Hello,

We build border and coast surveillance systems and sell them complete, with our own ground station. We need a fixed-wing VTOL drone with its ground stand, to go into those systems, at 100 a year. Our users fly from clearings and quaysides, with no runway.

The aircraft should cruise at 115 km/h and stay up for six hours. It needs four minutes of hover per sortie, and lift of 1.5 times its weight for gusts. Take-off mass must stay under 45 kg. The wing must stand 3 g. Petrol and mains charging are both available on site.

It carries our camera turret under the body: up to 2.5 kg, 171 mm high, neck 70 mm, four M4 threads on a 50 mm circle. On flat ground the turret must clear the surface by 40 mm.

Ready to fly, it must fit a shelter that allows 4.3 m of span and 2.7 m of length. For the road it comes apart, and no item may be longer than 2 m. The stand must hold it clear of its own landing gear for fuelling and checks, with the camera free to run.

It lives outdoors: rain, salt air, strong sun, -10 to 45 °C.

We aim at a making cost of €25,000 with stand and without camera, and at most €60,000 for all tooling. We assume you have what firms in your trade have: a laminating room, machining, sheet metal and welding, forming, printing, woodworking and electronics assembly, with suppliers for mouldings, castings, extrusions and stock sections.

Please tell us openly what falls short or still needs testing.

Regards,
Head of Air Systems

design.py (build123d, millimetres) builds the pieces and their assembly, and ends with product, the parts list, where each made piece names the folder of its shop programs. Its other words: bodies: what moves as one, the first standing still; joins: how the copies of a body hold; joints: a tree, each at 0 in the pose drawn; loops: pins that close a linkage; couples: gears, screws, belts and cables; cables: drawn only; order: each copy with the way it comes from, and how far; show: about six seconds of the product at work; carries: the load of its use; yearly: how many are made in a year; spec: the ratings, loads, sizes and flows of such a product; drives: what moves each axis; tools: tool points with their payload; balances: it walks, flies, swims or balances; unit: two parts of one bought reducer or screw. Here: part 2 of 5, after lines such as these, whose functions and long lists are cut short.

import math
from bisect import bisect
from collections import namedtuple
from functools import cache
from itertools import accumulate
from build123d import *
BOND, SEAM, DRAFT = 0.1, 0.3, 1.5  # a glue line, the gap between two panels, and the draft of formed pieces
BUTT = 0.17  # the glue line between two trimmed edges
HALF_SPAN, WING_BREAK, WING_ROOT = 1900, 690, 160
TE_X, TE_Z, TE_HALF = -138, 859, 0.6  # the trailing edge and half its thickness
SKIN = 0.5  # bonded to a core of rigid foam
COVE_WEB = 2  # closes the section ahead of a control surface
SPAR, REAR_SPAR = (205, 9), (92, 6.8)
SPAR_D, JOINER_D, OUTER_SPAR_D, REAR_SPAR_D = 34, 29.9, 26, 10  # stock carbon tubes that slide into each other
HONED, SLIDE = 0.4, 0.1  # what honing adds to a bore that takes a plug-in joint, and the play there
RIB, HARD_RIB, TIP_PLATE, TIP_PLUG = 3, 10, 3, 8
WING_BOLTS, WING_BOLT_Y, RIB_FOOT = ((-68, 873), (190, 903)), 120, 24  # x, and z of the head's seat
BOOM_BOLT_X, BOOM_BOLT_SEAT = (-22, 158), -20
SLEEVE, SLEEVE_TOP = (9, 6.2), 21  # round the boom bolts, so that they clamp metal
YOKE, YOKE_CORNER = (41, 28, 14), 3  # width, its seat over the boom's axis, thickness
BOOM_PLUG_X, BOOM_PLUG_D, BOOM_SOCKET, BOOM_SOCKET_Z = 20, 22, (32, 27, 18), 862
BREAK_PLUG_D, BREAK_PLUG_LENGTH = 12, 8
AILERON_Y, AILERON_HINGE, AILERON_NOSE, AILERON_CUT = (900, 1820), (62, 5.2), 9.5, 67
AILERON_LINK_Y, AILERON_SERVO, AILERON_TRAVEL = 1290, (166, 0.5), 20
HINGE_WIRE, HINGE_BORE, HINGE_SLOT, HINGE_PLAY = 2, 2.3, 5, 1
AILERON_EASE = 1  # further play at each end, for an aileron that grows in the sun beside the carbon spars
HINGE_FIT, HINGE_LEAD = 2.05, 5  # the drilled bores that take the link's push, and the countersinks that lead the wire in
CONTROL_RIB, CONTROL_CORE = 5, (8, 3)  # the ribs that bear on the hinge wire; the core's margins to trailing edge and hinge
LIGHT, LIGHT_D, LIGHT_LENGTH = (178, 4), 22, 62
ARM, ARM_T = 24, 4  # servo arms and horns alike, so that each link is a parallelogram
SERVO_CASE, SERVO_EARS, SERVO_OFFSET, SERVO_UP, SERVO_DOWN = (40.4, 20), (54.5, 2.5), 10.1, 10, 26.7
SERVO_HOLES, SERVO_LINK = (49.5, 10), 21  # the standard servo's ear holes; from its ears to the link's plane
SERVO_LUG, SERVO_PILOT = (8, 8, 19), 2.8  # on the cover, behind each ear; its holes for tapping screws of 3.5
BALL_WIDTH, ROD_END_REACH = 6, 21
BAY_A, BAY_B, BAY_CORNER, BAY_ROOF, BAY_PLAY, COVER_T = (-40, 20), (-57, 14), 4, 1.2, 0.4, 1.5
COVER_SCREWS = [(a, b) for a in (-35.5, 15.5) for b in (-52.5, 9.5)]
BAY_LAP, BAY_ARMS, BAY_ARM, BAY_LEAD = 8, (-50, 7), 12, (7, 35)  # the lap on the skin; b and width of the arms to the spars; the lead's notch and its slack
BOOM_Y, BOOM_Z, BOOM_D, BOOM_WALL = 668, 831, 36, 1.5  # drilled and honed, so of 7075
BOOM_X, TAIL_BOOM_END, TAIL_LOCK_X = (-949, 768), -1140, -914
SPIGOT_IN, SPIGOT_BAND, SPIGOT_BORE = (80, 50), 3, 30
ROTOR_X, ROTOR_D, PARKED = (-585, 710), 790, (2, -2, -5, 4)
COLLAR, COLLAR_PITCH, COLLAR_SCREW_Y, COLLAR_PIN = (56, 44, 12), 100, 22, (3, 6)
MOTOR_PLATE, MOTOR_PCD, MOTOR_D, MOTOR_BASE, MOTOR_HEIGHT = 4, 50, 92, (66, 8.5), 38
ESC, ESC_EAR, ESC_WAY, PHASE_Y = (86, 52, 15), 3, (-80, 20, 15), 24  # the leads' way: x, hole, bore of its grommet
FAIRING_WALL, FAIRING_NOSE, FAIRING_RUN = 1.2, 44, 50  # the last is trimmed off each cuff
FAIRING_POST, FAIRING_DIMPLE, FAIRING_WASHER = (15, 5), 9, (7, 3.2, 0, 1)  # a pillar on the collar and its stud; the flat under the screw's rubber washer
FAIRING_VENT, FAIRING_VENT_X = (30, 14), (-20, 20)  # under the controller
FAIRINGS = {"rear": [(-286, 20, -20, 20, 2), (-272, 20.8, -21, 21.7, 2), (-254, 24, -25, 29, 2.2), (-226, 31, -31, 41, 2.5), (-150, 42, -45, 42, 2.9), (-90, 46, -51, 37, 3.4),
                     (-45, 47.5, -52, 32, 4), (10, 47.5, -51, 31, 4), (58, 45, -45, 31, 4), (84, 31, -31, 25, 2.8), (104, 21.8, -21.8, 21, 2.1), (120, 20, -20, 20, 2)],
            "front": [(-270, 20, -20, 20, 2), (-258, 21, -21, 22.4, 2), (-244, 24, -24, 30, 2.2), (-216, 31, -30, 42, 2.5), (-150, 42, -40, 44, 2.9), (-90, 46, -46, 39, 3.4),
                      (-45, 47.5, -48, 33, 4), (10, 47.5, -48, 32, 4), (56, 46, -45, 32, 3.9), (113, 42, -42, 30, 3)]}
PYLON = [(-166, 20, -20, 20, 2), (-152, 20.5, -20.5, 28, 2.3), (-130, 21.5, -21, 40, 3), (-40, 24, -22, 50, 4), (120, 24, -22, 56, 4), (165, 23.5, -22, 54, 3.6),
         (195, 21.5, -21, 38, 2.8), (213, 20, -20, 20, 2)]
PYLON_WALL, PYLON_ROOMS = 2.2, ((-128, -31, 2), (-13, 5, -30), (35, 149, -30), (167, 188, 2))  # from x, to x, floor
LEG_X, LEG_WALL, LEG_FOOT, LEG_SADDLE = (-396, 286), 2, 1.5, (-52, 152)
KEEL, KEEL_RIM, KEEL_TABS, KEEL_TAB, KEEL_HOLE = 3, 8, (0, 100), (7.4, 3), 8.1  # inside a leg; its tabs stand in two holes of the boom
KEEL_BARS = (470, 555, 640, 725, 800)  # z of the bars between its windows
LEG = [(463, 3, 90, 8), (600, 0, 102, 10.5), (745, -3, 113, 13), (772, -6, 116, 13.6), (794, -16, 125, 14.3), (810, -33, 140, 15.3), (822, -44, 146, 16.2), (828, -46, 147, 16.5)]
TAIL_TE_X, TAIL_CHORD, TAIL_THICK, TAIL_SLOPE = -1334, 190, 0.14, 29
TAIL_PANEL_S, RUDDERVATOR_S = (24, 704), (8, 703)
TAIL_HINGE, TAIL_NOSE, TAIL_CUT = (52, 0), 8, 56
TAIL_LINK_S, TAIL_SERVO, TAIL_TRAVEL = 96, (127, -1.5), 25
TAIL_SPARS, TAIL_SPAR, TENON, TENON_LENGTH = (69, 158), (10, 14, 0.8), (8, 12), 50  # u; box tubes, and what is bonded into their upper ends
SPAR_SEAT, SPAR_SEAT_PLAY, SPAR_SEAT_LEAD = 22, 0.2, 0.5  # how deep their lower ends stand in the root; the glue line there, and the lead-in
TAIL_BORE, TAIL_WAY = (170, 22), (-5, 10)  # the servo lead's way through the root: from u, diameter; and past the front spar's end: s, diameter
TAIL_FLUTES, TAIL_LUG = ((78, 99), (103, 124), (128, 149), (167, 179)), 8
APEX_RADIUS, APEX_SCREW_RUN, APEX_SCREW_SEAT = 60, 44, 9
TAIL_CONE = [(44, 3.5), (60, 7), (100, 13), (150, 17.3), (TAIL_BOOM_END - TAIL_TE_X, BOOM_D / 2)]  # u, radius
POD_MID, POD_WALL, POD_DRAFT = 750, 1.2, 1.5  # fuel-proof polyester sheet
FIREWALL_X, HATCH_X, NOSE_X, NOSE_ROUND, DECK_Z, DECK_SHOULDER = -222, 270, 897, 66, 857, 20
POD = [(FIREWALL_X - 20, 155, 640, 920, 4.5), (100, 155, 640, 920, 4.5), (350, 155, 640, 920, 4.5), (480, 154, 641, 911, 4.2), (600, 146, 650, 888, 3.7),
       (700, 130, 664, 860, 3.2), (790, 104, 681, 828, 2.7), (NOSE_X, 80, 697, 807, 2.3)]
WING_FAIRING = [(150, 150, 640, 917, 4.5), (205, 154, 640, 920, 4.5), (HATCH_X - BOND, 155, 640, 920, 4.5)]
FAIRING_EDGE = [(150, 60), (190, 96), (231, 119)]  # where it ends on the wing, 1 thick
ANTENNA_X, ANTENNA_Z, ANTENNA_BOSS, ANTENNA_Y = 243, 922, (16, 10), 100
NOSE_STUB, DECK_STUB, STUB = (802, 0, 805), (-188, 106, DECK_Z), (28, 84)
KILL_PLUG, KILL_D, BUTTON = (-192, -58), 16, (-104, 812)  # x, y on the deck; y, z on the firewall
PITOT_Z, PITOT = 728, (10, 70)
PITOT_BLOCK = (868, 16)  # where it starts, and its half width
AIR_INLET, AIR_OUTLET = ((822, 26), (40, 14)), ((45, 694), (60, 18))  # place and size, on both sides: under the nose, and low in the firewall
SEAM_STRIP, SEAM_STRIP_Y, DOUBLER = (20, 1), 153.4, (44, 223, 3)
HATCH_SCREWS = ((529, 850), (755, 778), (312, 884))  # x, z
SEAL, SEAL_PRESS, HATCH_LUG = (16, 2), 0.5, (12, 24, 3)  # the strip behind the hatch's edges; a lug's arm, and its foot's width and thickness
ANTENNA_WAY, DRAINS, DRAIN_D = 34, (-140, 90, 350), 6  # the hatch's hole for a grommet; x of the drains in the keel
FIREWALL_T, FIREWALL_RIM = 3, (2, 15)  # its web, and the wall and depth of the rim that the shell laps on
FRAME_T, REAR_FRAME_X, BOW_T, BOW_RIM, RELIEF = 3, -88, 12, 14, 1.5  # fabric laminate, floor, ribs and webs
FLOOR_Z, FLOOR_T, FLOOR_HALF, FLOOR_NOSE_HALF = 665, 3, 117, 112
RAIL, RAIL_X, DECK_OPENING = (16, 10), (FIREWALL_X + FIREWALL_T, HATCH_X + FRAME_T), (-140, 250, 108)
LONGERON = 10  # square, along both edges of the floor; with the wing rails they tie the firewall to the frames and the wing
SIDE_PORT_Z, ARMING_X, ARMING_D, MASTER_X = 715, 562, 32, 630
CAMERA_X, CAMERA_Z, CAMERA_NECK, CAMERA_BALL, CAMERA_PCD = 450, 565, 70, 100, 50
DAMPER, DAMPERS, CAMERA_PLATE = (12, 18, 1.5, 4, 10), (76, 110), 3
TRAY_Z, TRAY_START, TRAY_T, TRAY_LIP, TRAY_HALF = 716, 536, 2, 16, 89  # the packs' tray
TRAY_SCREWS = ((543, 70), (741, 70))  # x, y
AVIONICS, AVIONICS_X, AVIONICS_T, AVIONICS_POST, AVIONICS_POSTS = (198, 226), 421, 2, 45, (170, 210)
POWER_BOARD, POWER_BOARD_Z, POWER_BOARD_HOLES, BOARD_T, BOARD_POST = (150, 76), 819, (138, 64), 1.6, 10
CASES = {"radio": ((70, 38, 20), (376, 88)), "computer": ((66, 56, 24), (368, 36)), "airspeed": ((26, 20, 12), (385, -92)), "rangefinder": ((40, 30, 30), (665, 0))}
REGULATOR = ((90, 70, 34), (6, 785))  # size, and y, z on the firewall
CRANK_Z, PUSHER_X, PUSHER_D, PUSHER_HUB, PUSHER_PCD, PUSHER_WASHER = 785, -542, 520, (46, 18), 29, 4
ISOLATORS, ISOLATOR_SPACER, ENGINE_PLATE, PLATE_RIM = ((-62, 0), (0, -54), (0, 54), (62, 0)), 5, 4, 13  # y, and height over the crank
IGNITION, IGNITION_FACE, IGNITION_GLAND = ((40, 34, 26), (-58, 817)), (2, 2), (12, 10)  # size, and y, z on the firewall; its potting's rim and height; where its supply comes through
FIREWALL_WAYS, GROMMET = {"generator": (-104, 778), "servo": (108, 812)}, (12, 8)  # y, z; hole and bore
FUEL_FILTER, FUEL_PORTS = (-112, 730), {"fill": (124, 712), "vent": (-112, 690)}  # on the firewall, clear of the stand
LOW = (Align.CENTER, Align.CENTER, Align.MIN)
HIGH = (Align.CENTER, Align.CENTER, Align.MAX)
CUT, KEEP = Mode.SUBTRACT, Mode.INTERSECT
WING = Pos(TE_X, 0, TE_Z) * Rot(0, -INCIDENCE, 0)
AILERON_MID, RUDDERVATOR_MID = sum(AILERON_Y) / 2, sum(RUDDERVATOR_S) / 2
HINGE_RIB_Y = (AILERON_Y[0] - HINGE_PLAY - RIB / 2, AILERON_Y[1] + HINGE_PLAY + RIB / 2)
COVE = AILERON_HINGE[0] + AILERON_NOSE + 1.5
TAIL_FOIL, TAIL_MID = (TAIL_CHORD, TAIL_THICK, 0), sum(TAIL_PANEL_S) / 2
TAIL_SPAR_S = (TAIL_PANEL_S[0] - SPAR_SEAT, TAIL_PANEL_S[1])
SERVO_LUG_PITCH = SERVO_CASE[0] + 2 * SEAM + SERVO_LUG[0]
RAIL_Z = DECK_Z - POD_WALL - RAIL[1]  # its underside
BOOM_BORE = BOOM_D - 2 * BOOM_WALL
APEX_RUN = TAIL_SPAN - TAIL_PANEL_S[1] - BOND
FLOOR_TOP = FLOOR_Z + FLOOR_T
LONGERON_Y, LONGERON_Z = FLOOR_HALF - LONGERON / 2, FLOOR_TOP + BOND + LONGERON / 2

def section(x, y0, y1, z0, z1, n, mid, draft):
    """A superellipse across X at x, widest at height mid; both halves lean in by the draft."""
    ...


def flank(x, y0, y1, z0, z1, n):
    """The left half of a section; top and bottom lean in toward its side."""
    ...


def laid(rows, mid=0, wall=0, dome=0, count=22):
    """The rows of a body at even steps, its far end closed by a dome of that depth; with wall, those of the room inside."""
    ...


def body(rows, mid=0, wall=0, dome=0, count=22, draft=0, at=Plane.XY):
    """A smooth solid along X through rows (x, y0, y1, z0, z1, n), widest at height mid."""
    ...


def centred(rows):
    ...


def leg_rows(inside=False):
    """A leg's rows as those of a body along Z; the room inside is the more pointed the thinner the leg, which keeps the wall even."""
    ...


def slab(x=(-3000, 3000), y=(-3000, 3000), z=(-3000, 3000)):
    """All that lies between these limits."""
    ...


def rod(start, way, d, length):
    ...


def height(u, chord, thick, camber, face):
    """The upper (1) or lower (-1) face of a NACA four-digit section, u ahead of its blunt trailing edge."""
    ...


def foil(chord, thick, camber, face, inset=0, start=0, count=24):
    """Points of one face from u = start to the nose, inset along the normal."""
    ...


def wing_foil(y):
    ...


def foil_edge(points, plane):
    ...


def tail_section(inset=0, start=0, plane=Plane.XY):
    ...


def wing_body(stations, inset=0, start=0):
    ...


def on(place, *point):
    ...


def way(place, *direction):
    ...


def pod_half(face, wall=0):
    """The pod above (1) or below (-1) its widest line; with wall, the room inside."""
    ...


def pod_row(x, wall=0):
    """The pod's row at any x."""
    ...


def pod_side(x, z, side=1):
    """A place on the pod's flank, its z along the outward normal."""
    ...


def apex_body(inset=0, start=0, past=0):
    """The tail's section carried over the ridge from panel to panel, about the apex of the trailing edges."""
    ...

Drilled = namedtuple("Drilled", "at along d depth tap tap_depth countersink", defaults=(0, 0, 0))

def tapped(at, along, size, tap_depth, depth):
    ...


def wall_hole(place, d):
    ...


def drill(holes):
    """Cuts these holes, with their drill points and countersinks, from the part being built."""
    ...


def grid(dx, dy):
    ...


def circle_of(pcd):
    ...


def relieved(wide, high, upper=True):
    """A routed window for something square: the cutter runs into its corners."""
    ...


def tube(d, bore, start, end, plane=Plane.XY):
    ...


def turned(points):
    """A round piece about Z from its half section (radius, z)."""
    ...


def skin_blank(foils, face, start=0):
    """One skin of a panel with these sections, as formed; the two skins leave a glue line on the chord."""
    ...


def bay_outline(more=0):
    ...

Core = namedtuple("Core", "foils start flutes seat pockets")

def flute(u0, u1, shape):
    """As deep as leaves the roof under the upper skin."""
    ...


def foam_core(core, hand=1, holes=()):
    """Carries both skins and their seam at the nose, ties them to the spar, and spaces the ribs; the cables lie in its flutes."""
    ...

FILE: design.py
@cache
def wing_tip(side):
    y = HALF_SPAN - TIP_PLATE
    with BuildPart() as tip:
        add(wing_body((y, HALF_SPAN)))
        add(wing_body((y - TIP_PLUG, y + 1), SKIN + BOND, 14))
        add(wing_body((y - TIP_PLUG - 1, y), SKIN + BOND + 1.8, 34), mode=CUT)
        add(rod((LIGHT[0], y - 1, LIGHT[1]), (0, 1, 0), 8.2, 5), mode=CUT)  # the light's spigot
        if side < 0:
            mirror(about=Plane.XZ, mode=Mode.REPLACE)
    return tip.part


def make_left_tip():
    return wing_tip(1)


def make_right_tip():
    return wing_tip(-1)


@cache
def make_antenna_fairing():
    """Carries the pod's crown on to the wing, and the three whip antennas."""
    boss_d, boss = ANTENNA_BOSS
    places = [(ANTENNA_X, y, ANTENNA_Z) for y in (-ANTENNA_Y, 0, ANTENNA_Y)]
    with BuildPart() as fairing:
        add(body(centred(WING_FAIRING), POD_MID, count=8, draft=POD_DRAFT))
        room = [(x, *WING_FAIRING[1][1:]) for x in (ANTENNA_X - 14, HATCH_X + 5)]
        add(body(centred(room), POD_MID, 2, count=2, draft=POD_DRAFT), mode=CUT)
        with Locations(places):
            Cylinder(boss_d / 2, boss, align=HIGH)
            Cylinder(3.25, boss, align=HIGH, mode=CUT)
        with Locations([(x, y, z - boss) for x, y, z in places]):
            Cylinder(6.5, 12, align=HIGH, mode=CUT)  # room for the nuts
        add(wing_body((-WING_ROOT, WING_ROOT), -2 * BOND).moved(WING), mode=CUT)
        add(slab(z=(0, DECK_Z + BOND)), mode=CUT)
        add(slab(x=(0, FAIRING_EDGE[-1][0]), z=(0, 885)), mode=CUT)
        with BuildSketch() as trim:
            with BuildLine():
                ThreePointArc(*FAIRING_EDGE)
                Polyline(FAIRING_EDGE[-1], (FAIRING_EDGE[-1][0], 200), (FAIRING_EDGE[0][0] - 5, 200), (FAIRING_EDGE[0][0] - 5, FAIRING_EDGE[0][1]), FAIRING_EDGE[0])
            make_face()
            mirror(about=Plane.XZ)
        extrude(trim.sketch, amount=1000, both=True, mode=CUT)
    return fairing.part


# ---------------------------------------------------------------- control surfaces

def control_flank(hinge, nose, face, more=0):
    """A flat face of a control surface: its ends at the trailing edge and on the round nose about the hinge."""
    run, rise = hinge[0], hinge[1] - face * (TE_HALF + more)
    angle = math.atan2(rise, run) + face * (math.asin((nose + more) / math.hypot(run, rise)) + math.pi / 2)
    return Vector(0, face * (TE_HALF + more)), Vector(hinge[0] + (nose + more) * math.cos(angle), hinge[1] + (nose + more) * math.sin(angle))


def flank_point(u, hinge, nose, face, more):
    start, end = control_flank(hinge, nose, face, more)
    return start + (end - start) * (u / end.X)


def control_outline(hinge, nose, more=0, start=0):
    """A wedge from u = start to the round nose."""
    top, bottom = (control_flank(hinge, nose, face, more)[1] for face in (1, -1))
    with BuildSketch() as shape:
        with BuildLine():
            Polyline(top, *(flank_point(start, hinge, nose, face, more) for face in (1, -1)), bottom)
            ThreePointArc(bottom, (hinge[0] + nose + more, hinge[1]), top)
        make_face()
    return shape.sketch


def hinge_slot(hinge):
    with BuildSketch() as slot:
        with Locations((hinge[0] + 5, 0)):
            SlotOverall(30, HINGE_SLOT)
    return slot.sketch


# A control surface: hinge, radius of the nose, length
AILERON, RUDDERVATOR = (AILERON_HINGE, AILERON_NOSE, AILERON_Y[1] - AILERON_Y[0] - 2 * AILERON_EASE), (TAIL_HINGE, TAIL_NOSE, RUDDERVATOR_S[1] - RUDDERVATOR_S[0])


def control_skin(hinge, nose, length):
    """One sheet, bent round the nose and bonded at the trailing edge."""
    with BuildPart() as skin:
        with BuildSketch(Plane.XZ):
            add(control_outline(hinge, nose))
            add(control_outline(hinge, nose, -SKIN), mode=CUT)
        extrude(amount=length / 2, both=True)
        extrude(hinge_slot(hinge), amount=20, both=True, mode=CUT)
    return skin.part


def control_rib_holes(hinge):
    return [Drilled((*hinge, z), (0, 0, s), HINGE_FIT, CONTROL_RIB / 2, countersink=HINGE_LEAD) for z, s in ((0, 1), (CONTROL_RIB, -1))]


def control_rib_blank(hinge, nose):
    with BuildPart() as blank:
        with BuildSketch():
            add(control_outline(hinge, nose, -SKIN - BOND, CONTROL_CORE[0]))
            with Locations(hinge):
                Circle(HINGE_FIT / 2, mode=CUT)
        extrude(amount=CONTROL_RIB)
    return blank.part


def control_rib(hinge, nose, length):
    """Closes an end or a side of the hinge slot, and turns on the wire; a surface's ribs are bonded in line, on a wire."""
    with BuildPart() as rib:
        add(control_rib_blank(hinge, nose))
        drill(control_rib_holes(hinge))
    return rib.part


def control_core_section(hinge, nose):
    rear, front = CONTROL_CORE[0], hinge[0] - CONTROL_CORE[1]
    with BuildSketch() as wedge:
        Polygon(*(flank_point(u, hinge, nose, face, -SKIN - BOND) for u, face in ((rear, -1), (front, -1), (front, 1), (rear, 1))), align=None)
    return wedge.sketch


def control_core_length(length):
    return (length - HINGE_SLOT) / 2 - 2 * (CONTROL_RIB + BOND)


def control_core(hinge, nose, length):
    """A bevelled strip of rigid foam from rib to rib."""
    with BuildPart() as core:
        with BuildSketch(Plane.XZ):
            add(control_core_section(hinge, nose))
        extrude(amount=control_core_length(length) / 2, both=True)
    return core.part


@cache
def make_aileron():
    return control_skin(*AILERON)


@cache
def make_aileron_rib():
    return control_rib(*AILERON)


@cache
def make_aileron_core():
    return control_core(*AILERON)


@cache
def make_ruddervator():
    return control_skin(*RUDDERVATOR)


@cache
def make_ruddervator_rib():
    return control_rib(*RUDDERVATOR)


@cache
def make_ruddervator_core():
    return control_core(*RUDDERVATOR)


def horn(hinge, nose):
    """A foot bonded under the surface, and a blade down to the link's pin."""
    u, w = hinge
    with BuildPart() as piece:
        with BuildSketch(Plane.XZ):
            add(control_outline(hinge, nose, 1.6))
            with Locations((u - 17, w - 12)):
                Rectangle(26, 20, mode=KEEP)
        extrude(amount=9, both=True)
        with BuildSketch(Plane.XZ):
            Polygon((u - 28, w - 3), (u - 4, w - ARM - 2), (u + 4, w - ARM + 2), (u - 5, w - 9), (u - 5, w - 3), align=None)
            with Locations((u, w - ARM)):
                Circle(5)
                Circle(1.6, mode=CUT)
        extrude(amount=ARM_T / 2, both=True)
        with BuildSketch(Plane.XZ):
            add(control_outline(hinge, nose, BOND))
        extrude(amount=10, both=True, mode=CUT)
    return piece.part


@cache
def make_aileron_horn():
    return horn(AILERON_HINGE, AILERON_NOSE)


@cache
def make_tail_horn():
    return horn(TAIL_HINGE, TAIL_NOSE)


AILERON_WIRE_Y, TAIL_WIRE_S = (HINGE_RIB_Y[0] - 7.5, HINGE_RIB_Y[1] + 7.5), (-2, TAIL_PANEL_S[1] + 12)


@cache
def make_aileron_wire():
    return tube(HINGE_WIRE, 0, 0, AILERON_WIRE_Y[1] - AILERON_WIRE_Y[0])


@cache
def make_tail_wire():
    return tube(HINGE_WIRE, 0, 0, TAIL_WIRE_S[1] - TAIL_WIRE_S[0])


def servo_frame(room, lap, arms, spars, hand):
    """Bonded in before the skins: a lap on the lower one, up to height lap, a roof under the upper one or its core, and two arms (a, a, c, c) to the spars.
    The servo goes in from below on its cover, with its lead."""
    half, middle = SERVO_CASE[1] / 2, SERVO_OFFSET - SERVO_CASE[0] / 2
    with BuildPart() as frame:
        with BuildSketch(Plane.XY.offset(lap)):
            add(bay_outline(BAY_LAP))
        extrude(amount=-half)
        with BuildSketch(Plane.XY.offset(-half)):
            add(bay_outline())
        extrude(amount=2 * half + (BAY_ROOF if spars else half))
        add([slab(arms[:2], (b - BAY_ARM / 2, b + BAY_ARM / 2), arms[2:]) for b in BAY_ARMS])
        add(room, mode=KEEP)
        for spar in spars:
            add(spar, mode=CUT)
        with BuildSketch(Plane.XY.offset(-half)):
            add(bay_outline(BOND))
        extrude(amount=-half, mode=CUT)  # the cover's seat
        with BuildSketch(Plane.XY.offset(-half)):
            add(bay_outline())
        extrude(amount=half)
        with BuildSketch(Plane.XY.offset(-half)):
            with Locations((middle, (SERVO_UP - SERVO_DOWN) / 2 - SERVO_LINK)):
                Rectangle(SERVO_CASE[0] + 2 * BAY_PLAY, SERVO_UP + SERVO_DOWN + 2 * BAY_PLAY)
            with Locations((middle, -SERVO_LINK)):
                Rectangle(SERVO_LUG_PITCH + SERVO_LUG[0] + 2 * BAY_PLAY, 2 * (SERVO_LUG[1] + BAY_PLAY))  # room for lugs, ears and screws
            with Locations((-2, -3)):
                RectangleRounded(28, 18, 1)  # room for the arm
            with Locations((-25, 1)):
                RectangleRounded(12, 18, 2)
        extrude(amount=2 * half + SEAM, mode=CUT)
        with Locations([(a, b, -half) for a, b in COVER_SCREWS]):
            Hole(0.85, 8)
        with BuildSketch(Plane.XZ.offset(-BAY_B[0])):
            with Locations((0, -half)):
                SlotCenterToCenter(2 * half, BAY_LEAD[0], rotation=90)
        extrude(amount=-12, mode=CUT)  # the lead's notch, open toward the cover
        if hand < 0:
            mirror(about=Plane.XZ, mode=Mode.REPLACE)
    return frame.part


def aileron_frame(hand):
    """Its arms cradle the main spar."""
    bay = Pos(-AILERON_SERVO[0], -AILERON_LINK_Y, -AILERON_SERVO[1])
    a, c = SPAR[0] - AILERON_SERVO[0], SPAR[1] - AILERON_SERVO[1]
    room = wing_body((AILERON_LINK_Y - 100, AILERON_LINK_Y + 100), SKIN + BOND, COVE).moved(bay)
    return servo_frame(room, -4, (0, a, -20, c), [rod((a, -100, c), (0, 1, 0), OUTER_SPAR_D + 2 * BOND, 200)], hand)


def tail_frame(hand):
    """Its arms reach from spar to spar."""
    u, w = TAIL_SERVO
    room = Solid.extrude(Face(tail_section(SKIN + BOND, TAIL_CUT, Plane.XZ.offset(100))), (0, 200, 0)).moved(Pos(-u, 0, -w))
    reach, high = TAIL_SPAR[0] / 2 + BOND, TAIL_SPAR[1] / 2
    return servo_frame(room, -6, (TAIL_SPARS[0] + reach - u, TAIL_SPARS[1] - reach - u, -20, high - w), [], hand)


def make_servo_frame():
    return aileron_frame(1)


def make_mirrored_servo_frame():
    return aileron_frame(-1)


def make_tail_servo_frame():
    return tail_frame(1)


def make_mirrored_tail_servo_frame():
    return tail_frame(-1)


def servo_cover(hand):
    """Carries the servo, which is screwed to its two lugs."""
    middle = SERVO_OFFSET - SERVO_CASE[0] / 2
    with BuildPart() as cover:
        with BuildSketch():
            add(bay_outline())
            with Locations((0, -(BALL_WIDTH + ARM_T) / 2)):
                RectangleRounded(26, ARM_T + 3, 2, mode=CUT)
            with Locations(COVER_SCREWS):
                Circle(1.25, mode=CUT)
        extrude(amount=COVER_T)
        with Locations((middle, -SERVO_LINK - SERVO_LUG[1] / 2, COVER_T)):
            with GridLocations(SERVO_LUG_PITCH, 0, 2, 1):
                Box(*SERVO_LUG, align=LOW)
        with BuildSketch(Plane.XZ.offset(SERVO_LINK)):
            with Locations([(middle + a, COVER_T + SERVO_CASE[1] / 2 + c) for a, c in grid(*SERVO_HOLES)]):
                Circle(SERVO_PILOT / 2)
        extrude(amount=SERVO_LUG[1], mode=CUT)
        if hand < 0:
            mirror(about=Plane.XZ, mode=Mode.REPLACE)
    return cover.part


@cache
def make_servo_cover():
    return servo_cover(1)


@cache
def make_mirrored_servo_cover():
    return servo_cover(-1)


# ---------------------------------------------------------------- booms, legs and lift stations

def through(x, d):
    return Drilled((x, 0, BOOM_D / 2), (0, 0, -1), d, BOOM_D + 1)


BOOM_HOLES = [*(through(x, SLEEVE[0] + 2 * BOND) for x in BOOM_BOLT_X), through(TAIL_LOCK_X, 4.2), Drilled((BOOM_PLUG_X, 0, BOOM_D / 2), (0, 0, -1), BOOM_PLUG_D + 0.5, 10),
              *(Drilled((x + ESC_WAY[0], 0, -BOOM_D / 2), (0, 0, 1), ESC_WAY[1], 10) for x in ROTOR_X),
              *(Drilled((x + s * COLLAR_PITCH / 2, 0, BOOM_D / 2), (0, 0, -1), COLLAR_PIN[0], 4) for x in ROTOR_X for s in (-1, 1)),
              *(Drilled((x + tab, 0, -BOOM_D / 2), (0, 0, 1), KEEL_HOLE, 4) for x in LEG_X for tab in KEEL_TABS)]
SPIGOT_SEAT = (BOOM_X[0], BOOM_X[0] + SPIGOT_IN[0] + SEAM)


@cache
def make_boom():
    """Honed at the rear for the tail's spigot. Its holes, drilled in one jig, set the station and the angle of yokes, collars and legs."""
    with BuildPart() as boom:
        add(tube(BOOM_D, BOOM_BORE, *BOOM_X, Plane.YZ))
        add(tube(BOOM_BORE + HONED, 0, *SPIGOT_SEAT, Plane.YZ), mode=CUT)
        drill(BOOM_HOLES)
    return boom.part


@cache
def make_boom_sleeve():
    return tube(*SLEEVE, 0, SLEEVE_TOP - BOOM_BOLT_SEAT)


def yoke_outline(more=0, top=YOKE[1]):
    r = YOKE[0] / 2 + more
    with BuildSketch() as shape:
        Circle(r)
        Rectangle(2 * r, top, align=(Align.CENTER, Align.MIN))
        fillet(shape.vertices().group_by(Axis.Y)[-1], YOKE_CORNER)
        with Locations((0, BOOM_BOLT_SEAT - more)):
            Rectangle(2 * r, 5, align=(Align.CENTER, Align.MAX), mode=CUT)
    return shape.sketch


@cache
def make_boom_yoke():
    """Bonded round the boom and pinned by the sleeve; the bolt draws its flat top against the feet of both boom ribs."""
    with BuildPart() as yoke:
        with BuildSketch():
            add(yoke_outline())
            Circle(BOOM_D / 2 + BOND, mode=CUT)
        extrude(amount=YOKE[2])
        with BuildSketch(Plane.XZ.offset(-SLEEVE_TOP)):
            with Locations((0, YOKE[2] / 2)):
                Circle(SLEEVE[0] / 2 + BOND)
        extrude(amount=SLEEVE_TOP - BOOM_BOLT_SEAT, mode=CUT)
        add(rod((0, 0, YOKE[2] / 2), (0, 1, 0), 6.6, YOKE[1]), mode=CUT)
    return yoke.part


@cache
def make_tail_boom():
    return tube(BOOM_D, BOOM_BORE, 0, BOOM_X[0] - SPIGOT_BAND - TAIL_BOOM_END)


SPIGOT_R, SLIDING_R = BOOM_BORE / 2 - 0.05, (BOOM_BORE + HONED - SLIDE) / 2
SPIGOT_PROFILE = [(SPIGOT_BORE / 2, SPIGOT_IN[0]), (SLIDING_R - 1, SPIGOT_IN[0]), (SLIDING_R, SPIGOT_IN[0] - 1), (SLIDING_R, 0), (BOOM_D / 2, 0), (BOOM_D / 2, -SPIGOT_BAND),
                  (SPIGOT_R, -SPIGOT_BAND), (SPIGOT_R, 1 - SPIGOT_BAND - SPIGOT_IN[1]), (SPIGOT_R - 1, -SPIGOT_BAND - SPIGOT_IN[1]), (SPIGOT_BORE / 2, -SPIGOT_BAND - SPIGOT_IN[1])]
SPIGOT_HOLES = [Drilled((SLIDING_R, 0, TAIL_LOCK_X - BOOM_X[0]), (-1, 0, 0), 4.2, BOOM_D)]


@cache
def make_tail_spigot():
    """Bonded in the tail boom; slides into the main boom up to its band."""
    with BuildPart() as spigot:
        add(turned(SPIGOT_PROFILE))
        drill(SPIGOT_HOLES)
    return spigot.part


def connector_bush(bore):
    """Centres a plug or a socket in a tube of that bore."""
    with BuildPart() as bush:
        add(tube(bore - 2 * BOND, BREAK_PLUG_D + 2 * BOND, -BREAK_PLUG_LENGTH, 0))
        chamfer(bush.edges().filter_by(GeomType.CIRCLE), 0.5)
    return bush.part


@cache
def make_boom_bush():
    return connector_bush(BOOM_BORE)


@cache
def make_spigot_bush():
    return connector_bush(SPIGOT_BORE)


@cache
def pylon(side):
    """A fairing on the boom, round both yokes; its top is the wing's lower face."""
    above = []
    for y in (BOOM_Y - 40, BOOM_Y + 40):
        face = foil_edge(foil(*wing_foil(y), -1, -SEAM, -1), Plane.XZ.offset(-y))
        above.append(Wire([face, *Wire.make_polygon([face @ 1, face @ 1 + (0, 0, 80), face @ 0 + (0, 0, 80), face @ 0], close=False).edges()]))
    with BuildPart() as piece:
        add(body(centred(PYLON), count=26))
        add(Solid.make_loft(above, ruled=True).moved(Pos(0, -BOOM_Y, -BOOM_Z) * WING), mode=CUT)
        add(rod((-200, 0, 0), (1, 0, 0), BOOM_D + 2 * BOND, 500), mode=CUT)
        room = body(centred(PYLON), wall=PYLON_WALL, count=26)
        for x0, x1, floor in PYLON_ROOMS:
            add(room & slab(x=(x0, x1), z=(floor, 100)), mode=CUT)
        with Locations((BOOM_PLUG_X, 0, 0)):
            Cylinder(BOOM_PLUG_D / 2 + BOND, 60, align=LOW, mode=CUT)
        with BuildSketch(*[Plane.YZ.offset(x) for x in BOOM_BOLT_X]):
            add(yoke_outline(BOND, 60))
        extrude(amount=YOKE[2] / 2 + BOND, both=True, mode=CUT)
        with Locations([(x, 0, BOOM_BOLT_SEAT) for x in BOOM_BOLT_X]):
            Cylinder(6.3, 10, align=HIGH, mode=CUT)
        if side < 0:
            mirror(about=Plane.XZ, mode=Mode.REPLACE)
    return piece.part


def make_left_pylon():
    return pylon(1)


def make_right_pylon():
    return pylon(-1)


def drafted(x0, x1, plane):
    """All between x0 and x1 above this plane's x axis; both ends lean in by the draft."""
    lean = 100 * math.tan(math.radians(DRAFT))
    outline = Wire.make_polygon([plane.from_local_coords((x, y, -100)) for x, y in ((x0, 0), (x1, 0), (x1 - lean, 100), (x0 + lean, 100))])
    return Solid.extrude(Face(outline), plane.z_dir * 200)


@cache
def leg_faces():
    """The solids that bound a leg: its outside with the saddle, the room inside, and the boom."""
    below = slab(x=LEG_SADDLE, z=(0, BOOM_Z))
    boom, saddle = (rod((-100, 0, BOOM_Z), (1, 0, 0), BOOM_D + 2 * (BOND + wall), 300) for wall in (0, LEG_WALL))
    outside, room = (body(leg_rows(wall > 0), wall=wall, count=34, at=Plane.ZX) for wall in (0, LEG_WALL))
    outside = chamfer(outside.faces().sort_by(Axis.Z)[0].edges(), LEG_FOOT)
    return outside + (saddle & below), room & slab(z=(LEG[0][0] + LEG_WALL, BOOM_Z)), boom


@cache
def leg_half():
    """The left half of a hollow blade that flares into a saddle, which is bonded under the boom."""
    outside, room, boom = leg_faces()
    with BuildPart() as half:
        add(outside)
        add([room, boom], mode=CUT)
        add(slab(y=(-100, BUTT / 2)), mode=CUT)
    return half.part


def make_leg_left():
    return leg_half()


@cache
def make_leg_right():
    return mirror(leg_half(), Plane.XZ)


@cache
def make_leg_keel():
    """Backs the seam of both halves and carries the landing load to the boom; y is the height."""
    foot, top = LEG[0][0] + LEG_WALL + BOND, BOOM_Z - BOOM_D / 2 - BOND
    edges = [], []
    for z, x0, x1, _, half, n in laid(leg_rows(True), wall=LEG_WALL + BOND, count=34):
        reach = (x1 - x0) / 2 * (1 - (KEEL / 2 / half) ** n) ** (1 / n)
        for edge, s in zip(edges, (-1, 1)):
            edge.append(((x0 + x1) / 2 + s * reach, z))

    def inset(side, z):
        """A rim's width inside the rear (0) or front (1) edge, where that runs straight."""
        return round(min(edges[side], key=lambda point: abs(point[1] - min(z, LEG[3][0])))[0] + KEEL_RIM * (1 - 2 * side))

    with BuildPart() as keel:
        with BuildSketch():
            with BuildLine():
                rear, front = (Spline(*edge) for edge in edges)
                Line(rear @ 0, front @ 0)
                Line(rear @ 1, front @ 1)
            make_face()
            with Locations((0, (foot + top) / 2)):
                Rectangle(400, top - foot, mode=KEEP)
            with Locations([(x, top) for x in KEEL_TABS]):
                Rectangle(KEEL_TAB[0], 2 * KEEL_TAB[1])
            for low, high in zip(KEEL_BARS, KEEL_BARS[1:]):
                with BuildSketch(mode=CUT) as window:
                    Polygon(*[(inset(side, z), z) for side, z in ((0, low + KEEL_RIM / 2), (1, low + KEEL_RIM / 2), (1, high - KEEL_RIM / 2), (0, high - KEEL_RIM / 2))], align=None)
                    fillet(window.vertices(), KEEL_RIM)
        extrude(amount=KEEL)
    return keel.part


COLLAR_CORNER = 3
COLLAR_HOLES = [*(tapped((x, y, COLLAR[2] / 2), (0, -y / abs(y), 0), 4, 10, 13) for x, y in grid(2 * COLLAR_SCREW_Y, COLLAR[1])),
                *(tapped((s * COLLAR[0] / 2, 0, COLLAR[2] / 2), (-s, 0, 0), 3, 6, 8) for s in (-1, 1)),
                Drilled((0, COLLAR[1] / 2, COLLAR[2] / 2), (0, -1, 0), COLLAR_PIN[0], COLLAR_PIN[1])]


@cache
def make_collar():
    """Bonded and pinned on the boom: the motor plate is screwed on top, the controller below, the fairing at its sides."""
    with BuildPart() as collar:
        with BuildSketch():
            RectangleRounded(*COLLAR[:2], COLLAR_CORNER)
            Circle(BOOM_D / 2 + BOND, mode=CUT)
        extrude(amount=COLLAR[2])
        drill(COLLAR_HOLES)
    return collar.part


COLLAR_SCREWS = grid(COLLAR_PITCH, 2 * COLLAR_SCREW_Y)
MOTOR_PLATE_HOLES = [*(Drilled((x, y, MOTOR_PLATE), (0, 0, -1), 4.5, MOTOR_PLATE + 1, countersink=9) for x, y in COLLAR_SCREWS),
                     *(Drilled((x, y, 0), (0, 0, 1), 4.5, MOTOR_PLATE + 1, countersink=9) for x, y in circle_of(MOTOR_PCD))]


@cache
def make_motor_plate():
    with BuildPart() as plate:
        with BuildSketch():
            RectangleRounded(COLLAR_PITCH + 17, COLLAR[0] + 5, 7)
            Circle(9, mode=CUT)
            with Locations((0, PHASE_Y - 1)):
                SlotOverall(17, 7, mode=CUT)
            with Locations((-36, 0), (36, 0)):
                SlotOverall(26, 16, rotation=90, mode=CUT)
        extrude(amount=MOTOR_PLATE)
        drill(MOTOR_PLATE_HOLES)
    return plate.part


FAIRING_SEAT = COLLAR[0] / 2 + FAIRING_POST[0] + FAIRING_WALL


def fairing_screws(side=1):
    return [Pos(s * COLLAR_PITCH / 2, side * FAIRING_SEAT, 0) * Rot(-90 * side, 0, 0) for s in (-1, 1)]


@cache
def fairing_body(kind, wall=0):
    """The left half of a motor fairing, its cuffs run on along the boom, with a dimple for each screw; with wall, the room inside."""
    rows, r = centred(FAIRINGS[kind]), FAIRING_DIMPLE / 2 + 0.4 * wall
    aft, fore = ((row[0] + s * FAIRING_RUN, *row[1:]) for row, s in ((rows[0], -1), (rows[-1], 1)))
    with BuildPart() as half:
        add(Solid.make_loft([flank(*row) for row in (laid([aft, *rows], 0, wall, FAIRING_NOSE, 44) if kind == "front" else laid([aft, *rows, fore], 0, wall, 0, 44))]))
        with Locations([at * Pos(0, 0, -wall) for at in fairing_screws()]):
            Cone(r, r + 8, 8, align=LOW, mode=CUT)
    return half.part


@cache
def fairing_blank(kind):
    """As formed and trimmed; its cuffs close round the boom."""
    with BuildPart() as half:
        add(fairing_body(kind) & slab((FAIRINGS[kind][0][0], FAIRINGS[kind][-1][0] + (kind == "front")), (BOND, 100)))
        add(fairing_body(kind, FAIRING_WALL), mode=CUT)
    return half.part


def fairing_openings(face):
    """In the seam, seen from above: for the motor on top (1), and for the controller's air below (-1)."""
    with BuildSketch() as openings:
        if face > 0:
            Circle(MOTOR_BASE[0] / 2 + 2)
        else:
            with Locations([(x, 0) for x in FAIRING_VENT_X]):
                SlotOverall(*FAIRING_VENT)
    return openings.sketch


@cache
def fairing_half(kind):
    """Screwed to a pillar on each collar."""
    with BuildPart() as half:
        add(fairing_blank(kind))
        for face in (1, -1):
            extrude(fairing_openings(face), amount=60 * face, mode=CUT)
        drill([wall_hole(at, 3.4) for at in fairing_screws()])
    return half.part


def make_rear_fairing_left():
    return fairing_half("rear")


@cache
def make_rear_fairing_right():
    return mirror(fairing_half("rear"), Plane.XZ)


def make_front_fairing_left():
    return fairing_half("front")


@cache
def make_front_fairing_right():
    return mirror(fairing_half("front"), Plane.XZ)


# ---------------------------------------------------------------- tail

def cove(shape):
    """A tail section without its ruddervator."""
    with BuildSketch() as fixed:
        add(shape)
        Rectangle(2 * TAIL_CUT, 60, mode=CUT)
        with Locations(TAIL_HINGE):
            Circle(TAIL_NOSE + HINGE_PLAY, mode=CUT)
    return fixed.sketch


TAIL_WEB_U = TAIL_SPARS[0] - TAIL_SPAR[0] / 2 - BOND - COVE_WEB
TAIL_FOILS = dict.fromkeys(TAIL_PANEL_S, TAIL_FOIL)
SPAR_FLUTE = (TAIL_SPARS[1] - TAIL_SPAR[0] / 2 - BOND, TAIL_SPARS[1] + TAIL_SPAR[0] / 2 + BOND, TAIL_SPAR[1] / 2 + BOND)

TAIL_CORE = Core(TAIL_FOILS, TAIL_SPARS[0] + TAIL_SPAR[0] / 2 + BOND, [(f, f) for f in (*(flute(*u, TAIL_FOIL) for u in TAIL_FLUTES), SPAR_FLUTE)], 0,
                 [(TAIL_CUT, TAIL_SPARS[1], 0, TAIL_LINK_S + BAY_B[1] + BAY_LAP + BOND, TAIL_CHORD * TAIL_THICK / 2 + 1)])


def tail_bay():
    return Pos(TAIL_SERVO[0], TAIL_LINK_S) * bay_outline(BOND)


@cache
def make_tail_upper_skin():
    """The same on both sides."""
    return skin_blank(TAIL_FOILS, 1, TAIL_CUT)


def tail_lower_skin(hand):
    with BuildPart() as piece:
        add(skin_blank(TAIL_FOILS, -1, TAIL_CUT))
        extrude(tail_bay(), amount=-20, mode=CUT)
        if hand < 0:
            mirror(about=Plane.XZ, mode=Mode.REPLACE)
    return piece.part


def make_right_tail_skin():
    return tail_lower_skin(1)


def make_left_tail_skin():
    return tail_lower_skin(-1)


def make_right_tail_core():
    return foam_core(TAIL_CORE)


def make_left_tail_core():
    return foam_core(TAIL_CORE, -1)


@cache
def make_tail_spar():
    """From root to ridge; one end is bonded into the root, and an apex joiner into the other."""
    wide, high, wall = TAIL_SPAR
    with BuildPart() as spar:
        with BuildSketch(Plane.XZ):
            Rectangle(wide, high)
            Rectangle(wide - 2 * wall, high - 2 * wall, mode=CUT)
        extrude(amount=(TAIL_SPAR_S[1] - TAIL_SPAR_S[0]) / 2, both=True)
    return spar.part


@cache
def make_tail_cove_web():
    """Bonded on the rear spar and between both skins; x is s, y is w."""
    with BuildPart() as web:
        with BuildSketch():
            with Locations((TAIL_MID, 0)):
                Rectangle(TAIL_PANEL_S[1] - TAIL_PANEL_S[0], 2 * (height(TAIL_WEB_U, *TAIL_FOIL, 1) - SKIN - BOND))
            with Locations((RUDDERVATOR_MID, 0)):
                SlotOverall(TAIL_LUG + RIB + 1, RIB + 2 * BOND, rotation=90, mode=CUT)
        extrude(amount=COVE_WEB)
    return web.part


@cache
def make_tail_hinge():
    """The ruddervator's middle hinge, bonded through the cove's web on to the rear spar."""
    with BuildPart() as lug:
        with BuildSketch():
            Circle(6)
            Rectangle(TAIL_WEB_U + COVE_WEB - TAIL_HINGE[0], TAIL_LUG, align=(Align.MIN, Align.CENTER))
            Circle(HINGE_FIT / 2, mode=CUT)
        extrude(amount=RIB)
    return lug.part


@cache
def make_tail_root():
    """Ends the boom in a cone and holds the panel's two spars in sockets; the same on both sides."""
    front = TAIL_CONE[-1][0]
    with BuildPart() as root:
        with BuildSketch():
            with BuildLine():
                Spline(*TAIL_CONE)
                Polyline(TAIL_CONE[-1], (front, SPIGOT_R - 0.05), (front + 34, SPIGOT_R - 0.05), (front + 35, SPIGOT_R - 1), (front + 35, 0), (TAIL_CONE[0][0], 0), TAIL_CONE[0])
            make_face()
        revolve(axis=Axis.X)
        with BuildSketch(Plane.XZ.offset(1)):
            add(cove(Face(tail_section())))
        extrude(amount=-1 - TAIL_PANEL_S[0] + BOND)
        with Locations([(u, TAIL_SPAR_S[0] + SPAR_SEAT / 2, 0) for u in TAIL_SPARS]):
            Box(TAIL_SPAR[0] + 2 * SPAR_SEAT_PLAY, SPAR_SEAT + 2 * BOND, TAIL_SPAR[1] + 2 * SPAR_SEAT_PLAY, mode=CUT)
        chamfer([edge for mouth in root.faces().sort_by(Axis.Y)[-1].inner_wires() for edge in mouth.edges()], SPAR_SEAT_LEAD)
        add(rod((TAIL_HINGE[0], RUDDERVATOR_S[0] - HINGE_PLAY, 0), (0, 1, 0), 2 * (TAIL_NOSE + HINGE_PLAY), 10), mode=CUT)
        add(rod((TAIL_HINGE[0], -10, 0), (0, 1, 0), HINGE_BORE, 20), mode=CUT)
        add(rod((TAIL_BORE[0], 0, 0), (1, 0, 0), TAIL_BORE[1], 130), mode=CUT)  # the servo lead's way
        add(rod((TAIL_SERVO[0] - 12, TAIL_WAY[0], 0), (1, 0, 0), TAIL_WAY[1], 130), mode=CUT)
        with BuildSketch(Plane.XZ.offset(-TAIL_WAY[0])):
            with Locations((TAIL_SERVO[0] - 6, 0)):
                SlotOverall(50, 16)
        extrude(amount=TAIL_WAY[0] - TAIL_PANEL_S[0], mode=CUT)
    return root.part


def apex_places(side):
    """On each joiner's middle line, under a screw: z is square to the panel."""
    return [Rot(-side * TAIL_SLOPE, 0, 0) * Pos(u, side * APEX_SCREW_RUN, 0) for u in TAIL_SPARS]


def joiner_outline(top, bottom, run):
    """The ridge's band between two heights over the panels' middle plane, out to run along each panel."""
    slope = math.radians(TAIL_SLOPE)
    centre = -APEX_RADIUS / math.cos(slope)
    def spot(side, s, w):
        return side * (s * math.cos(slope) + w * math.sin(slope)), w * math.cos(slope) - s * math.sin(slope)
    bend = APEX_RADIUS * math.tan(slope)
    with BuildSketch() as band:
        with BuildLine():
            for w in (top, bottom):
                ThreePointArc(spot(-1, bend, w), (0, centre + APEX_RADIUS + w), spot(1, bend, w))
            for side in (-1, 1):
                Polyline(spot(side, bend, top), spot(side, run, top), spot(side, run, bottom), spot(side, bend, bottom))
        make_face()
    return band.sketch


@cache
def make_apex_cap():
    with BuildPart() as cap:
        add(apex_body())
        room = apex_body(1.8, 16, 1)
        for x in ((20, TAIL_HINGE[0] - 5), (TAIL_SPARS[0] + 8, TAIL_SPARS[1] - 8), (TAIL_SPARS[1] + 8, TAIL_CHORD)):
            add(room & slab(x=x), mode=CUT)
        with BuildSketch(*[Plane.YZ.offset(u) for u in TAIL_SPARS]):
            add(joiner_outline(TENON[1] / 2, -25, APEX_RUN + 1))
        extrude(amount=TENON[0] / 2 + BOND, both=True, mode=CUT)
        for side in (-1, 1):
            with Locations([p * Pos(0, 0, APEX_SCREW_SEAT) for p in apex_places(side)]):
                Cylinder(2.25, 5, align=HIGH, mode=CUT)
                Cylinder(4.2, 6, align=LOW, mode=CUT)
            panel = Rot(-side * TAIL_SLOPE, 0, 0)
            add(rod(on(panel, TAIL_HINGE[0], side * APEX_RUN, 0), way(panel, 0, -side, 0), HINGE_BORE, 13), mode=CUT)
    return cap.part


APEX_JOINER_HOLES = [tapped((p.Y, p.Z, TENON[0] / 2), (d.Y, d.Z, 0), 4, TENON[1] + 1.5, TENON[1] + 3)
                     for p, d in ((on(a, 0, 0, TENON[1] / 2), way(a, 0, 0, -1)) for a in (apex_places(s)[0] for s in (-1, 1)))]


@cache
def make_apex_joiner():
    with BuildPart() as joiner:
        with BuildSketch() as band:
            add(joiner_outline(TENON[1] / 2, -TENON[1] / 2, APEX_RUN + TENON_LENGTH))
            ends = band.vertices().sort_by(Axis.X)
            fillet([*ends[:2], *ends[-2:]], 3)
        extrude(amount=TENON[0])
        drill(APEX_JOINER_HOLES)
    return joiner.part


# ---------------------------------------------------------------- pod

SIDE_PORTS = {"arming": pod_side(ARMING_X, SIDE_PORT_Z), "master": pod_side(MASTER_X, SIDE_PORT_Z)}
HATCH_PLACES = [pod_side(x, z, side) for x, z in HATCH_SCREWS for side in (-1, 1)]
PITOT_X = NOSE_X - 9
RAIL_PLACES, LONGERON_PLACES = ([(s * y, z) for s in (-1, 1)] for y, z in ((WING_BOLT_Y, RAIL_Z + RAIL[1] / 2), (LONGERON_Y, LONGERON_Z)))


HULL_HOLES = [wall_hole(SIDE_PORTS["arming"], ARMING_D + 0.2), wall_hole(SIDE_PORTS["master"], KILL_D + 0.2), Drilled((NOSE_X, 0, PITOT_Z), (-1, 0, 0), PITOT[0] + 0.2, 16),
              *(Drilled((x, 0, POD[0][2] - 1), (0, 0, 1), DRAIN_D, 6) for x in DRAINS)]
HATCH_HOLES = [wall_hole(p, 4.5) for p in HATCH_PLACES]


@cache
def pod_shell(face, start):
    """A half of the pod from x = start to the nose, as formed."""
    with BuildPart() as shell:
        add(pod_half(face))
        add(pod_half(face, POD_WALL), mode=CUT)
        add(slab(x=(-1000, start)), mode=CUT)
    return shell.part


def hull_openings():
    with BuildSketch() as openings:
        with Locations((CAMERA_X, 0)):
            Circle(CAMERA_NECK / 2 + 5)
        with Locations(CASES["rangefinder"][1]):
            Circle(13)
        (x, y), size = AIR_INLET
        with Locations((x, -y), (x, y)):
            SlotOverall(*size)
    return openings.sketch


@cache
def make_hull():
    with BuildPart() as hull:
        add(pod_shell(-1, FIREWALL_X))
        extrude(hull_openings(), amount=POD_MID - 50, mode=CUT)
        drill(HULL_HOLES)
    return hull.part


def hatch_openings():
    with BuildSketch() as openings:
        with Locations(NOSE_STUB[:2]):
            Circle(ANTENNA_WAY / 2)
    return openings.sketch


@cache
def make_hatch():
    with BuildPart() as hatch:
        add(pod_shell(1, HATCH_X + SEAM))
        add(slab(z=(0, POD_MID + SEAM)), mode=CUT)
        extrude(hatch_openings(), amount=1000, mode=CUT)
        drill(HATCH_HOLES)
    return hatch.part


def deck_outline(inset=0, foot=POD_MID):
    """Across the deck, down to height foot: x is the product's y, y its z."""
    def half(z):
        return POD[0][1] - inset - math.tan(math.radians(POD_DRAFT)) * (z - POD_MID)
    top = DECK_Z - inset
    with BuildSketch() as shape:
        Polygon((half(foot), foot), (half(top), top), (-half(top), top), (-half(foot), foot), align=None)
        fillet(shape.vertices().group_by(Axis.Y)[-1], DECK_SHOULDER - inset)
    return shape.sketch


def deck_openings():
    x0, x1, half = DECK_OPENING
    with BuildSketch() as openings:
        with Locations(((x0 + x1) / 2, 0)):
            RectangleRounded(x1 - x0, 2 * half, 20)
        with Locations([(x, s * WING_BOLT_Y) for x, _ in WING_BOLTS for s in (-1, 1)]):
            Circle(3.5)
        with Locations(DECK_STUB[:2]):
            Circle(3.25)
        with Locations(KILL_PLUG):
            Circle(KILL_D / 2 + BOND)
    return openings.sketch


def deck_blank():
    with BuildPart() as deck:
        with BuildSketch(Plane.YZ.offset(FIREWALL_X)):
            add(deck_outline(0, POD_MID + BUTT))
            add(deck_outline(POD_WALL), mode=CUT)
        extrude(amount=HATCH_X - BOND - FIREWALL_X)
    return deck.part


@cache
def make_deck():
    with BuildPart() as deck:
        add(deck_blank())
        extrude(deck_openings(), amount=1000, mode=CUT)
    return deck.part


DOUBLER_AT = Pos(FIREWALL_X + FIREWALL_RIM[1] + BOND + DOUBLER[0] / 2, 0, DECK_Z - POD_WALL - BOND - DOUBLER[2])


def make_deck_doubler():
    """Backs the deck under the antenna and the yellow plug."""
    with BuildPart() as doubler:
        with BuildSketch():
            RectangleRounded(*DOUBLER[:2], 3)
            for (x, y), d in ((DECK_STUB[:2], 6.5), (KILL_PLUG, KILL_D + 2 * BOND)):
                with Locations((x - DOUBLER_AT.position.X, y)):
                    Circle(d / 2, mode=CUT)
        extrude(amount=DOUBLER[2])
    return doubler.part


SEAM_STRIP_X = (FIREWALL_X + FIREWALL_RIM[1] + SEAM, HATCH_X - SEAM)


@cache
def make_seam_strip():
    """Laps the joint of hull and deck from inside."""
    with BuildPart() as strip:
        with BuildSketch():
            with Locations((sum(SEAM_STRIP_X) / 2, 0)):
                RectangleRounded(SEAM_STRIP_X[1] - SEAM_STRIP_X[0], SEAM_STRIP[0], 2)
        extrude(amount=SEAM_STRIP[1])
    return strip.part


SEAL_INSETS = (POD_WALL - SEAL_PRESS, POD_WALL - SEAL_PRESS + SEAL[1])


def make_rim_seal():
    """A soft strip round the hull's rim, half of it above; the hatch comes down outside its lip."""
    lip, outer, inner = (pod_half(-1, inset).faces().sort_by(Axis.Z)[-1] for inset in (SEAL_INSETS[0], POD_WALL, POD_WALL + SEAL[1]))
    with BuildPart() as seal:
        extrude(outer, amount=SEAL[0] / 2, both=True)
        extrude(lip.moved(Pos(0, 0, SEAL[0] / 8)), amount=SEAL[0] / 4, dir=(0, 0, 1))
        extrude(inner, amount=SEAL[0] / 2, both=True, mode=CUT)
        add(slab(x=(-1000, HATCH_X + FRAME_T + BOND)), mode=CUT)
    return seal.part


def make_arch_seal():
    """The same strip over the main frame, under the hatch's rear edge."""
    with BuildPart() as seal:
        with BuildSketch(Plane.YZ.offset(HATCH_X)):
            add(pod_face(HATCH_X, SEAL_INSETS[0]))
            add(pod_face(HATCH_X, SEAL_INSETS[1]), mode=CUT)
        extrude(amount=SEAL[0])
        add(slab(z=(0, POD_MID + SEAL[0] / 2)), mode=CUT)
    return seal.part


def make_antenna_grommet():
    """It lies in the hatch's slope, and grips the antenna."""
    x, y, z = NOSE_STUB
    with BuildPart() as grommet:
        add(rod((x, y, z), (0, 0, 1), ANTENNA_WAY + 5, 40))
        add(pod_half(1, -POD_WALL), mode=KEEP)
        add(pod_half(1, 2 * POD_WALL), mode=CUT)
        add(make_hatch(), mode=CUT)
        add(rod((x, y, z), (0, 0, 1), STUB[0] - 2 * SEAL_PRESS, 40), mode=CUT)
    return grommet.part


LUG_REACH = HATCH_SCREWS[2][0] - HATCH_X - FRAME_T - BOND


@cache
def make_hatch_lug():
    """Bonded on the main frame; takes the insert for a rear hatch screw. z is square to the hatch, x forward."""
    arm, foot, thick = HATCH_LUG
    with BuildPart() as lug:
        with BuildSketch(Plane.XZ):
            Polygon((0, -4), (-LUG_REACH, -4), (-LUG_REACH, -4 - foot), (thick - LUG_REACH, -4 - foot), (0, -arm), align=None)
        extrude(amount=arm / 4, both=True)
        with Locations((thick / 2 - LUG_REACH, 0, -5)):
            Box(thick, foot, foot, align=HIGH)
        with Locations((0, 0, -POD_WALL - 2 * SEAM)):
            Cylinder(arm / 2, arm, align=HIGH)
        Cylinder(2.5, arm, align=HIGH, mode=CUT)
    return lug.part


def make_pitot_block():
    """Bonded in the hull's nose; it takes the knocks on the pitot tube."""
    start, half = PITOT_BLOCK
    with BuildPart() as block:
        add(pod_half(-1, POD_WALL + 0.15))
        add(slab((start, 1000), (-half, half), (0, POD_MID - SEAL[0] / 2 - BOND)), mode=KEEP)
        add(rod((start - 1, 0, PITOT_Z), (1, 0, 0), PITOT[0] + 2 * BOND, 40), mode=CUT)
    return block.part


def pod_face(x, inset):
    """The pod's section at x, laid flat: x is the product's y, y its z."""
    return Face(Plane.YZ.offset(x).to_local_coords(section(*pod_row(x, inset), POD_MID, POD_DRAFT)))


def frame_outline(x, decked, inset=POD_WALL + BOND):
    with BuildSketch() as shape:
        add(pod_face(x, inset))
        if decked:
            with Locations((0, POD_MID + 200)):
                Rectangle(400, 400, mode=CUT)
            add(deck_outline(inset))
    return shape.sketch


def frame_ways(top):
    """The window that floor and longerons slide through, and the notches for the wing rails."""
    half = FLOOR_HALF + BOND
    right = [(half, FLOOR_Z), (half, FLOOR_TOP + LONGERON + 2), (132, 704), (132, top - 24), (102, top)]
    with BuildSketch() as ways:
        Polygon(*right, *[(-y, z) for y, z in reversed(right)], align=None)
        fillet([v for v in ways.vertices() if v.Y > FLOOR_TOP + 2 * LONGERON], 10)
        with Locations((0, FLOOR_Z + LONGERON / 2)):
            add(relieved(2 * half, LONGERON, upper=False))
        with Locations(RAIL_PLACES):
            add(relieved(RAIL[0] + 2 * BOND, RAIL[1] + 2 * BOND))
    return ways.sketch


def case_screws(size):
    """The tapped holes in the base of a unit on the firewall."""
    return grid(size[0] - 12, size[1] - 12)


ISOLATOR_PLACES = [(y, CRANK_Z + z) for y, z in ISOLATORS]
REGULATOR_SCREWS, IGNITION_SCREWS = ([(y + dy, z + dz) for dy, dz in case_screws(size)] for size, (y, z) in (REGULATOR, IGNITION))
FIREWALL_HOLES = [Drilled((*at, 0), (0, 0, 1), d, FIREWALL_T + 1) for d, places in (
    (4.5, REGULATOR_SCREWS + IGNITION_SCREWS), (5.5, RAIL_PLACES + LONGERON_PLACES), (6.6, ISOLATOR_PLACES), (10.2, FUEL_PORTS.values()), (GROMMET[0], FIREWALL_WAYS.values()),
    (12.2, (BUTTON, IGNITION[1])), (16.2, [FUEL_FILTER])) for at in places]


def firewall_pocket():
    return frame_outline(FIREWALL_X, True, POD_WALL + BOND + FIREWALL_RIM[0])


def air_outlets():
    (y, z), size = AIR_OUTLET
    with BuildSketch() as outlets:
        with Locations((-y, z), (y, z)):
            SlotOverall(*size)
    return outlets.sketch


@cache
def make_firewall():
    """A bulkhead with a rim, which is bonded inside hull and deck; it is screwed to the ends of both wing rails and both longerons."""
    with BuildPart() as wall:
        extrude(frame_outline(FIREWALL_X, True), amount=FIREWALL_RIM[1], dir=(0, 0, 1))
        with BuildSketch(Plane.XY.offset(FIREWALL_T)):
            add(firewall_pocket())
            with Locations(RAIL_PLACES):
                Rectangle(RAIL[0] + 2 * SEAM, RAIL[1] + 2 * SEAM)
        extrude(amount=FIREWALL_RIM[1], mode=CUT)
        extrude(air_outlets(), amount=FIREWALL_T, mode=CUT)
        drill(FIREWALL_HOLES)
    return wall.part


@cache
def make_rear_frame():
    with BuildPart() as frame:
        with BuildSketch():
            add(frame_outline(REAR_FRAME_X, True))
            add(frame_ways(840), mode=CUT)
            with Locations([(s * (SEAM_STRIP_Y - SEAM_STRIP[1] - BOND + 5), POD_MID) for s in (-1, 1)]):
                RectangleRounded(10, SEAM_STRIP[0] + 4 * RELIEF, RELIEF, mode=CUT)
        extrude(amount=FRAME_T)
    return frame.part


POWER_BOARD_SCREWS = [(y, POWER_BOARD_Z + z) for y, z in grid(*POWER_BOARD_HOLES)]


@cache
def make_main_frame():
    """Behind the hatch; carries the power board, with windows for the cables round it."""
    with BuildPart() as frame:
        with BuildSketch():
            add(frame_outline(HATCH_X, False))
            with Locations((0, POD_MID + SEAL[0] / 2 + 200)):
                Rectangle(400, 400, mode=CUT)
            add(pod_face(HATCH_X, SEAL_INSETS[1] + BOND))  # the seal lies on its arch
            add(frame_ways(776), mode=CUT)
            for y, z, wide, high in ((0, 826, 112, 62), (-106, 812, 52, 46), (106, 812, 52, 46), (0, 886, 204, 24)):
                with Locations((y, z)):
                    RectangleRounded(wide, high, 8, mode=CUT)
            with Locations(POWER_BOARD_SCREWS):
                Circle(1.7, mode=CUT)
        extrude(amount=FRAME_T)
    return frame.part


def bow(k):
    """A ring inside hull and hatch, with inserts for the hatch screws and a ledge for the battery tray."""
    x, (screw_x, screw_y), inset = HATCH_SCREWS[k][0], TRAY_SCREWS[k], POD_WALL + 0.15
    with BuildPart() as frame:
        add(Solid.make_loft([section(*pod_row(x + dx, inset), POD_MID, POD_DRAFT) for dx in (-BOW_T / 2, 0, BOW_T / 2)]))
        with BuildSketch(Plane.YZ.offset(x)):
            add(pod_face(x, BOW_RIM))
            with Locations((0, TRAY_Z - 5), (0, NOSE_STUB[2] - 3) if k else (0, FLOOR_Z - 5)):
                Rectangle(400, 10, mode=CUT)
            if not k:
                with Locations((0, FLOOR_Z + 3)):
                    Rectangle(2 * FLOOR_NOSE_HALF + 0.6, 6)
        extrude(amount=BOW_T, both=True, mode=CUT)
        groove = Solid.make_loft([section(*pod_row(x + dx, POD_WALL + SEAL[1] + SEAM), POD_MID, POD_DRAFT) for dx in (-BOW_T, 0, BOW_T)])
        add(slab(z=(POD_MID - SEAL[0] / 2 - SEAM, POD_MID + SEAL[0] / 2 + SEAM)) - groove, mode=CUT)  # the seal runs through
        with Locations([((x + screw_x) / 2, s * screw_y, TRAY_Z) for s in (-1, 1)]):
            Box(abs(screw_x - x) + 10, 12, 10, align=HIGH)
        with Locations([(screw_x, s * screw_y, TRAY_Z) for s in (-1, 1)]):
            Cylinder(2, 7, align=HIGH, mode=CUT)
        with Locations([p * Pos(0, 0, -3) for p in HATCH_PLACES[2 * k:2 * k + 2]]):
            Cylinder(6, 12, align=HIGH)
        with Locations(HATCH_PLACES[2 * k:2 * k + 2]):
            Cylinder(2.5, 12, align=HIGH, mode=CUT)
        if k:  # the arm under the nose antenna
            with BuildSketch(Plane.XY.offset(NOSE_STUB[2])):
                with Locations(((x + NOSE_STUB[0]) / 2 + 6, 0)):
                    RectangleRounded(NOSE_STUB[0] - x + 12, 24, 5)
                with Locations(NOSE_STUB[:2]):
                    Circle(3.25, mode=CUT)
            extrude(amount=-6)
    return frame.part


@cache
def make_middle_bow():
    return bow(0)


@cache
def make_nose_bow():
    return bow(1)


DAMPER_PLACES = [(CAMERA_X + x, y) for x, y in grid(*DAMPERS)]
AVIONICS_POST_PLACES = [(AVIONICS_X + x, y) for x, y in grid(*AVIONICS_POSTS)]
